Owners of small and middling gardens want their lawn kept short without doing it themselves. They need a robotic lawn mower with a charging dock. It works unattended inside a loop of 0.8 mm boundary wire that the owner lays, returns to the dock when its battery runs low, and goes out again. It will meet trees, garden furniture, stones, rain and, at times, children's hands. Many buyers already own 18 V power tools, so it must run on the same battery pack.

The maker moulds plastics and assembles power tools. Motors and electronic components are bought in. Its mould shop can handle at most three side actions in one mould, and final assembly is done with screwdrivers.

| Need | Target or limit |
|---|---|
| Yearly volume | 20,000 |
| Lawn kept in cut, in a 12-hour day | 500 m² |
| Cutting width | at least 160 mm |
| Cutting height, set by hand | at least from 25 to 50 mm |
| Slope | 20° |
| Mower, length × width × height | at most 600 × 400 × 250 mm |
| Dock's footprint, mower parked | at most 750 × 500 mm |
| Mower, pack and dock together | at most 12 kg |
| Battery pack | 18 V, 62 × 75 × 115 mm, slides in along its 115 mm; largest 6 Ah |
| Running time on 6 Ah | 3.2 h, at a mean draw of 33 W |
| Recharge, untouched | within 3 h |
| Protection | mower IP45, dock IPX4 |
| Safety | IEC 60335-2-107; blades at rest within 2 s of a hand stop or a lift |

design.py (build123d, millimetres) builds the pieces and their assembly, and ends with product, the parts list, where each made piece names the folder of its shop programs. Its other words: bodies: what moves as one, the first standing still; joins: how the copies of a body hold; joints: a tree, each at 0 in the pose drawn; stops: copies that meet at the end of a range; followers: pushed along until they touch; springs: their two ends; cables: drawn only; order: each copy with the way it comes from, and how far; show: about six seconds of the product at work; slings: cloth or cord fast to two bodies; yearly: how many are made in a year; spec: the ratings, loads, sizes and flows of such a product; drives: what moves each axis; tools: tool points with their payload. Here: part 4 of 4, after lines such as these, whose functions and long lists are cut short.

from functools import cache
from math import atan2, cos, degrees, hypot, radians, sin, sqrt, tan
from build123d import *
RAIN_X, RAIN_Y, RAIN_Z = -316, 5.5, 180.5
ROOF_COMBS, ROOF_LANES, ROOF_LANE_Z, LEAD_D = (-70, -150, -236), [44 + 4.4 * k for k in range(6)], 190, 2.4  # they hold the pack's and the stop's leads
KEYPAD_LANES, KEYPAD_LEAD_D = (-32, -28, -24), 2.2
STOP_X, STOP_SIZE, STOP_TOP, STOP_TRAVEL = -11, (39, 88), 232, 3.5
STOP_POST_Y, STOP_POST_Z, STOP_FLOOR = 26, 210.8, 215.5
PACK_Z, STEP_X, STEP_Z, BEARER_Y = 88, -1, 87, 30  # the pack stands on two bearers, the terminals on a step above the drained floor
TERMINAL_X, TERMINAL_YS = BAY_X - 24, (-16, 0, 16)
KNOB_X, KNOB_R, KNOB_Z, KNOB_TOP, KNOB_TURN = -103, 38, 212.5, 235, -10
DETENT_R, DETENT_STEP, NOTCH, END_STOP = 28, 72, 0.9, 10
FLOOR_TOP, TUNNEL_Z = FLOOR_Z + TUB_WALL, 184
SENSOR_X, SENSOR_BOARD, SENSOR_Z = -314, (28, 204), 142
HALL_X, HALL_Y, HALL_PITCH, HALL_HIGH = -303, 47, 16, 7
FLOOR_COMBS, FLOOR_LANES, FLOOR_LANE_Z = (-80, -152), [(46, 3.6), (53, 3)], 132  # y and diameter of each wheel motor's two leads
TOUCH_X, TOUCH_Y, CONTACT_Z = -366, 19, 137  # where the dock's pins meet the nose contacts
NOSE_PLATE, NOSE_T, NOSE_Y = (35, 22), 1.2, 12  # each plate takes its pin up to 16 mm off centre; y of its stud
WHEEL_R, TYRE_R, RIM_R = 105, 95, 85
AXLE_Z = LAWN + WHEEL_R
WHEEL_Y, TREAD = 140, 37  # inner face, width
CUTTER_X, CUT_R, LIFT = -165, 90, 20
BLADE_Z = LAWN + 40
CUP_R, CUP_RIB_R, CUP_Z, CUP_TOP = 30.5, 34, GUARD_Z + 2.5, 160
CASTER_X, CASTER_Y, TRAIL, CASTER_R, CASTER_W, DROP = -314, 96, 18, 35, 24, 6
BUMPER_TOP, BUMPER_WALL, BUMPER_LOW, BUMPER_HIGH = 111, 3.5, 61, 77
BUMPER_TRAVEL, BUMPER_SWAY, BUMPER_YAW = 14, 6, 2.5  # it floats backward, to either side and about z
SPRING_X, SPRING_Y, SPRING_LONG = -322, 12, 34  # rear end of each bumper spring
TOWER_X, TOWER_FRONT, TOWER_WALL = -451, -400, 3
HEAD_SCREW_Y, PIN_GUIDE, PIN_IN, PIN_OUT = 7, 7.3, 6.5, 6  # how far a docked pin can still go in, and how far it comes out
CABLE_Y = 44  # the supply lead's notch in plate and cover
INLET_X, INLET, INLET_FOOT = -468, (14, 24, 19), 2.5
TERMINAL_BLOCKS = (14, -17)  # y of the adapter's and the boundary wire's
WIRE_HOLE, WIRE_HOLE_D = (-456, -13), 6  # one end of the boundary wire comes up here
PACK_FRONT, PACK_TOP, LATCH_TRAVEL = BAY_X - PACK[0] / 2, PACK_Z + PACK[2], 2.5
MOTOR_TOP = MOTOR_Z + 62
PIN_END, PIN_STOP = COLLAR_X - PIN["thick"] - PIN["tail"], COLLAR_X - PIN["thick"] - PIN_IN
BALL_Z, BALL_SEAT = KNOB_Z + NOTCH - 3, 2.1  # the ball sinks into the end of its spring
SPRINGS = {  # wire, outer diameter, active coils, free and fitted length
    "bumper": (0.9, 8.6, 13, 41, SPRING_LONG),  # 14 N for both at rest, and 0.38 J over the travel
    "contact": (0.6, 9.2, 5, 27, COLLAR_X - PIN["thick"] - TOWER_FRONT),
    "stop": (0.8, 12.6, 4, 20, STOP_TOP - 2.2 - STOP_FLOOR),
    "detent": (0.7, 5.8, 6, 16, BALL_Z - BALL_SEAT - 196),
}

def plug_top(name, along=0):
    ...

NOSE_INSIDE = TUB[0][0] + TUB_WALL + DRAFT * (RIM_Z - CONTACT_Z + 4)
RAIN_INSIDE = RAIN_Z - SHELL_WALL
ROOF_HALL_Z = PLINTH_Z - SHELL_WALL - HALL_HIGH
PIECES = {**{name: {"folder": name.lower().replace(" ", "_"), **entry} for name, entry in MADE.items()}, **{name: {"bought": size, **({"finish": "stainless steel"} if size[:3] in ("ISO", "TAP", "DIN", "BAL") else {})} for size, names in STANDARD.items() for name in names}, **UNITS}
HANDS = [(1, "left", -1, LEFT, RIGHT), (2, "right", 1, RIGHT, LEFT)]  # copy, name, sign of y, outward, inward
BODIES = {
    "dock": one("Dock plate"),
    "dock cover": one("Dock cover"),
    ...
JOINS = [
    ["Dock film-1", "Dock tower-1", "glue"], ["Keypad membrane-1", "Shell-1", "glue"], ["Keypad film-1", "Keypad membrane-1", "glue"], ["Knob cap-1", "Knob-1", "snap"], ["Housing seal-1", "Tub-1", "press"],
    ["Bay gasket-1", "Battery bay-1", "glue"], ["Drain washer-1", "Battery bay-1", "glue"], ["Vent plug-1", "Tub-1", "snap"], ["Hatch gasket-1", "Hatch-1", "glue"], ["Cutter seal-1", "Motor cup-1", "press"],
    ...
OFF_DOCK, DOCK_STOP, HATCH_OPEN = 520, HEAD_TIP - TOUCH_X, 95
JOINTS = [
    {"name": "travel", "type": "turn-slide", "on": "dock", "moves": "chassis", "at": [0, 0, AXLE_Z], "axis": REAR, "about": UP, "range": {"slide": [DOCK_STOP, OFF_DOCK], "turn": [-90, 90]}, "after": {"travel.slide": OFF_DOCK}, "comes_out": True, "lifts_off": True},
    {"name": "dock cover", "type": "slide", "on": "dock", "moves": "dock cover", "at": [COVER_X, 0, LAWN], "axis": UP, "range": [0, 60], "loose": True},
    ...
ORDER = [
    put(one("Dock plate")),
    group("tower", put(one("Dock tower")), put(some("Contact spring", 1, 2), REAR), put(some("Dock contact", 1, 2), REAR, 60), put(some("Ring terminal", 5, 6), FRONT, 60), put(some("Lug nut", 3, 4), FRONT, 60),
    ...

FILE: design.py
def lead(d, colour, *points):
    """A cable through points (x, y, z), each on the chassis unless it names another body."""
    stops = [(p[0], Vector(*p[1:])) if isinstance(p[0], str) else ("chassis", Vector(*p)) for p in points]
    ways = [(stops[min(k + 1, len(stops) - 1)][1] - p).normalized() + (p - stops[max(k - 1, 0)][1]).normalized() if 0 < k < len(stops) - 1 else stops[max(k, 1)][1] - stops[max(k, 1) - 1][1] for k, (_, p) in enumerate(stops)]
    return {"d": d, "finish": colour, "through": [[body, list(p), list(way.normalized())] for (body, p), way in zip(stops, ways)]}


def into(name, rise, side, along=0):
    """The last points of a cable that arrives from one side and bends down into a plug."""
    x, y, z = plug_top(name, along)
    return (x + side * rise, y, z + rise + 2), (x + side * 0.3 * rise, y, z + 0.7 * rise + 2), (x, y, z + 2), (x, y, z)


def along_roof(y, combs=ROOF_COMBS):
    return [(x + run, y, ROOF_LANE_Z) for x in combs for run in (6, -6)]


def along_floor(side, lane):
    """From a wheel motor through the tub's combs."""
    y, out = side * FLOOR_LANES[lane][0], side * (52 + 6 * lane)
    return [(-20, out, AXLE_Z), (-25, out, AXLE_Z), (-48, (out + y) / 2, 125), *[(x + run, y, FLOOR_LANE_Z) for x in FLOOR_COMBS for run in (6, -6)]]


RED, BLUE, GREEN, YELLOW, WHITE, SHEATH = "red plastic", "blue plastic", "green plastic", "yellow plastic", "white plastic", "black rubber"
# Pack rail, 18 V (21 V full), 10 A fuse: pack terminals -> main J1 (plus, thermistor, minus; 1.5 mm2) -> main switch, which the power key or the dock wakes and the processor holds.
# Charge rail, 21 V 3 A, which the adapter regulates and the dock board switches on once 5 mA have shown a mower and no short between the pins: dock inlet -> dock J1 -> dock J2 -> dock contacts -> nose contacts -> main J2 -> transistor that blocks the way back -> pack rail.
#   Plus is on the +y side throughout: dock J2.3 (the lower pin) -> red -> Dock contact-2 -> Nose contact-2 -> red -> main J2.1. Minus: main J2.3 -> black -> dock J2.1 (the upper pin).
# Logic rail, 3.3 V 0.5 A, from the main board's step-down converter, which the pack rail or the charge rail feeds: processor, Hall sensors, keypad and sensor boards.
# Wheel motors, 1.1 A and 2.5 A at peak: bridges of U3 and U4 -> phases J3 and J4; their Hall sensors -> J6 and J7.
# Cutter motor, 2.8 A and 6 A at peak: bridge of U5 -> phases J5; its Hall sensors -> J8; U10 reads its shunt for the processor. All three brake by shorting their windings.
# Stop: both stop switches and the hatch's switch -> J11. Either end of the button, an open hatch, a lost magnet, a broken lead or a lifted nose clears a latch, past the processor:
#   the three bridges are then disabled and braked until it is armed anew. Bumper: Hall switches -> J12 and J13, which open when a magnet leaves.
# Wire coils and lift sensors: sensor board -> J10, where a broken lift core reads as a hanging caster. Keys and lamps: keypad board -> J9. Rain electrodes -> J14.
# Both ends of the boundary wire are clamped in dock J3. It goes on round the lawn from the plate's edges; that part and the adapter aren't drawn
CABLES = [
    *[lead(LEAD_D, colour, (TERMINAL_X - 3.2, y, STEP_Z - 6.5), (-20, y, STEP_Z - 6.5), (-29, y, 86), (-31, y + 2, 105), (-33, y / 3 + 22, 150), (-42, lane - 4, 178), *along_roof(lane), (-254, lane, 182), (-256, lane + 2, 169), *into("pack", 12, -1, (k - 1) * 3.9))
      for k, (y, lane, colour) in enumerate(zip(TERMINAL_YS, ROOF_LANES, (SHEATH, YELLOW, RED)))],
    lead(3.6, SHEATH, *along_floor(1, 0), (-180, 43, 148), *into("right phases", 14, 1)),
    lead(3, WHITE, *along_floor(1, 1), (-174, 54, 146), (-184, 45, 163), (-198, 26, 163), *into("right halls", 12, 1)[1:]),
    lead(3.6, SHEATH, *along_floor(-1, 0), (-180, -43, 148), *into("left phases", 14, 1)),
    lead(3, WHITE, *along_floor(-1, 1), (-182, -54, 147), *into("left halls", 12, 1)),
    *[lead(d, colour, ("carrier", CUTTER_X - 8, y, MOTOR_TOP), ("carrier", CUTTER_X - 8, y, MOTOR_TOP + 8), ("carrier", CUTTER_X - 13, y, CUP_TOP + 9), (-200, (y + plug_top(name)[1]) / 2, 191), (-219, plug_top(name)[1], 172), (*plug_top(name)[:2], 154), plug_top(name))
      for d, colour, y, name in ((3.6, SHEATH, 4, "cutter phases"), (3, WHITE, -8, "cutter halls"))],
    *[lead(KEYPAD_LEAD_D, colour, plug_top("keypad board", y), (-203, lane, 186), (-212, lane, 181), *along_roof(lane, ROOF_COMBS[-1:]), (-262, y - 31, 179), *into("keypad", 14, 1, y)[1:])
      for y, lane, colour in zip((-4, 0, 4), KEYPAD_LANES, (WHITE, SHEATH, RED))],
    *[lead(2.2, colour, plug_top("sensor board", y), (SENSOR_X, y + 34, 155), (SENSOR_X + 4, y + 31, 165), (-301, y + 24, 169), (-291, y + 18, 161), (-289, y + 17, 148), plug_top("sensors", y)) for y, colour in ((-4, WHITE), (0, SHEATH), (4, RED))],
    *[lead(LEAD_D, BLUE, *[(*at, ROOF_HALL_Z + up) for *at, up in way], *along_roof(lane), (-266, lane - 4, 178), *into("stop", 14, 1, (k - 1) * 5)[1:]) for k, (lane, way) in enumerate(zip(ROOF_LANES[3:], (
        ((-28.5, -33, 2), (-36, -32, 1.5), (-50, -24, 0), (-54, 0, -1), (-54, 40, -1), (-57, 53, -4)),
        ((-28.5, 33, 2), (-36, 33, 1.5), (-47, 37, 2), (-50, 50, 2), (-55, 59, -3)),
        ((14, 52, 2), (12, 57, 1.5), (2, 61, 0), (-25, 62, -1), (-48, 64, -4)))))],
    *[lead(2.4, BLUE, (HALL_X, s * HALL_Y, FLOOR_TOP + HALL_HIGH + 1.5), (HALL_X, s * HALL_Y, FLOOR_TOP + HALL_HIGH + 4), (-298, s * HALL_Y, 139), (-294.5, plug_top(name)[1], 150), (-289.5, plug_top(name)[1], 146), plug_top(name)) for s, name in ((-1, "left bumper"), (1, "right bumper"))],
    *[lead(1.4, YELLOW, (RAIN_X + 12, s * RAIN_Y, RAIN_INSIDE - 1.7), (RAIN_X + 15, s * RAIN_Y, RAIN_INSIDE - 1.7), (-292, s * 3 - 8, 168), (-289, s * 2.5 - 15, 153), plug_top("rain", s * 2.5)) for s in (-1, 1)],
    *[lead(2.2, colour, (NOSE_INSIDE + 4.9, s * NOSE_Y, CONTACT_Z + 12), (NOSE_INSIDE + 4.9, s * NOSE_Y, CONTACT_Z + 14), (-329, s * 11, 160), (-315, s * 7, 162), *into("charge", 12, -1, s * 3.9)) for s, colour in ((-1, SHEATH), (1, RED))],
    *[lead(2.2, colour, *[(f"{hand} contact", PIN_END - 1.7, s * TOUCH_Y, CONTACT_Z + up) for up in (12, 14)],
           *[("dock", *p) for p in ((-420, s * 13, 158), (-434, s * 10, 152), (-450, s * 7, 135), (-453, s * 3, 122 - s * 3.9), (-444, 0, 112 - s * 3.9), plug_top("dock contacts", -s * 3.9))])
      for (_, hand, s, *_), colour in zip(HANDS, (SHEATH, RED))],
    *[lead(2.2, colour, *[("dock", *p) for p in ((-431, y, 39.5), (-431, y, 33), (-437, y - 1, 26), (-447, y / 2 + s, 24), (-457, 2 * s, 24), (INLET_X + INLET[0] / 2, 2 * s, 24))])
      for s, colour in ((-1, SHEATH), (1, RED)) for y in [TERMINAL_BLOCKS[0] + 2.54 * s]],
    *[lead(2, GREEN, *[("dock", *p) for p in ((-431, TERMINAL_BLOCKS[1] + 2.54 * s, 39.5), (-431, TERMINAL_BLOCKS[1] + 2.54 * s, 35), *way)]) for s, way in (
        (1, ((-438, -14, 28), (-451, -13, 27), (*WIRE_HOLE, 19), (*WIRE_HOLE, 8), (-451, -8, 2.5), (-441, 0, 2), (-425, 0, 2), (-400, 0, 2), (100, 0, 2), (126, 0, 2))),
        (-1, ((-438, -20, 30), (-452, -19, 33), (-466, -6, 40), (-476, 20, 36), (-485, CABLE_Y - 2, 19), (-494, CABLE_Y, 15), (-502, CABLE_Y, 14))))],
]


def rolling(left, right):
    """Wheel and caster angles after the left and the right wheel have run so many millimetres backward."""
    return {f"{hand} {part}": round(degrees(run / radius)) for hand, run in (("left", left), ("right", right)) for part, radius in (("wheel", WHEEL_R), ("caster wheel", CASTER_R))}


STEER = 35
ARC = radians(STEER) * (WHEEL_Y + TREAD / 2)
product = {
    "name": "Robotic lawn mower with charging dock",
    "yearly": 20000,
    "pieces": PIECES,
    "bodies": BODIES,
    "joins": JOINS,
    "joints": JOINTS,
    "stops": [
        {"joint": "cutting height", "at": -LIFT, "between": ["Motor cup-1", "Tub-1"]}, {"joint": "cutting height", "at": LIFT + 1, "between": ["Motor cup-1", "Shell-1"]},
        *[{"joint": "height knob", "at": s * 2 * DETENT_STEP, "between": ["Knob-1", "Shell-1"]} for s in (1, -1)],
        *[{"joint": "bumper.slide", "at": at, "between": ["Bumper-1", "Tub-1"]} for at in (0, BUMPER_TRAVEL)],
        {"joint": "travel.slide", "at": DOCK_STOP, "between": ["Nose contact-1", "Charging head-1"]},
        *[{"joint": f"{hand} contact", "at": at, "between": [f"Dock contact-{k}", stop]} for k, hand, *_ in HANDS for at, stop in ((-PIN_IN, "Dock tower-1"), (PIN_OUT, "Charging head-1"))],
        {"joint": "stop button", "at": 0, "between": ["Stop washer-1", "Hatch-1"]}, {"joint": "stop button", "at": STOP_TRAVEL, "between": ["Stop button-1", "Hatch-1"]},
        *[{"joint": "pack latch", "at": at, "between": ["Pack latch-1", "Battery pack-1"]} for at in (0, LATCH_TRAVEL)],
        *[{"joint": "hatch", "at": at, "between": ["Hatch-1", "Shell-1"]} for at in (0, HATCH_OPEN)],
    ],
    "followers": [{"joint": "cutting height", "between": ["Motor cup-1", "Height cam-1"], "toward": -1}, {"joint": "detent", "between": ["Detent ball-1", "Knob-1"], "toward": -1},
                  *[{"joint": f"{hand} contact", "between": [f"Dock contact-{k}", f"Nose contact-{k}"], "toward": 1} for k, hand, *_ in HANDS],
                  *[{"joint": f"{hand} caster.slide", "between": [f"Caster wheel-{k}", "Dock plate-1"], "toward": 1} for k, hand, *_ in HANDS]],  # off the dock the lawn holds them up
    "springs": [
        *[{"copy": f"Contact spring-{k}", "from": ["dock", [TOWER_FRONT, s * TOUCH_Y, CONTACT_Z]], "to": [f"{hand} contact", [TOWER_FRONT + SPRINGS["contact"][4], s * TOUCH_Y, CONTACT_Z]]} for k, hand, s, *_ in HANDS],
        {"copy": "Detent spring-1", "from": ["chassis", [KNOB_X - DETENT_R, 0, 196]], "to": ["detent", [KNOB_X - DETENT_R, 0, BALL_Z - BALL_SEAT]]},
        *[{"copy": f"Stop spring-{k}", "from": ["hatch", [STOP_X, s * STOP_POST_Y, STOP_FLOOR]], "to": ["stop button", [STOP_X, s * STOP_POST_Y, STOP_FLOOR + SPRINGS["stop"][4]]]} for k, _, s, *_ in HANDS],
        *[{"copy": f"Bumper spring-{k}", "from": ["chassis", [SPRING_X, s * SPRING_Y, BUMPER_TOP - BUMPER_WALL / 2]], "to": ["bumper", [SPRING_X - SPRING_LONG, s * SPRING_Y, BUMPER_TOP - BUMPER_WALL / 2]]} for k, _, s, *_ in HANDS],
    ],
    "slings": [["Bellows-1", "chassis", "carrier"]],
    "drives": [
        *[{"joint": f"{hand} wheel", "by": [f"Gearmotor-{k}", f"Wheel shaft-{k}"], "rated": 3, "peak": 6, "speed": 240} for k, hand, *_ in HANDS],
        {"joint": "cutter", "by": ["Cutter motor-1", "Cutter shaft-1"], "rated": 0.15, "peak": 0.3, "speed": 3100 * 6},
    ],
    "tools": [{"on": "Blade disc-1", "at": [CUTTER_X, 0, BLADE_Z], "payload_kg": 0}],
    "cables": CABLES,
    "order": ORDER,
    "show": [
        {"move": {"height knob": 2 * DETENT_STEP}, "seconds": 0.8},
        {"move": {"travel.slide": OFF_DOCK, **rolling(OFF_DOCK, OFF_DOCK)}, "seconds": 1.8},
        {"move": {"travel.turn": STEER, "left caster.turn": 80, "right caster.turn": 80, **rolling(OFF_DOCK + ARC, OFF_DOCK - ARC), "height knob": -DETENT_STEP, "cutter": 1440}, "seconds": 1.2},
        {"move": {"travel.turn": 0, "left caster.turn": 0, "right caster.turn": 0, **rolling(OFF_DOCK, OFF_DOCK), "height knob": 0, "cutter": 2880}, "seconds": 1.2},
        {"move": {"travel.slide": 0, **rolling(0, 0), "cutter": 4320}, "seconds": 1.8},
    ],
    "spec": {"grams": 10200, "volts": 18, "watts": 33, "ip": 45, "run_hours": 3.2},  # IPX5, with a 4 for solids that is an estimate; hours on the largest pack
}
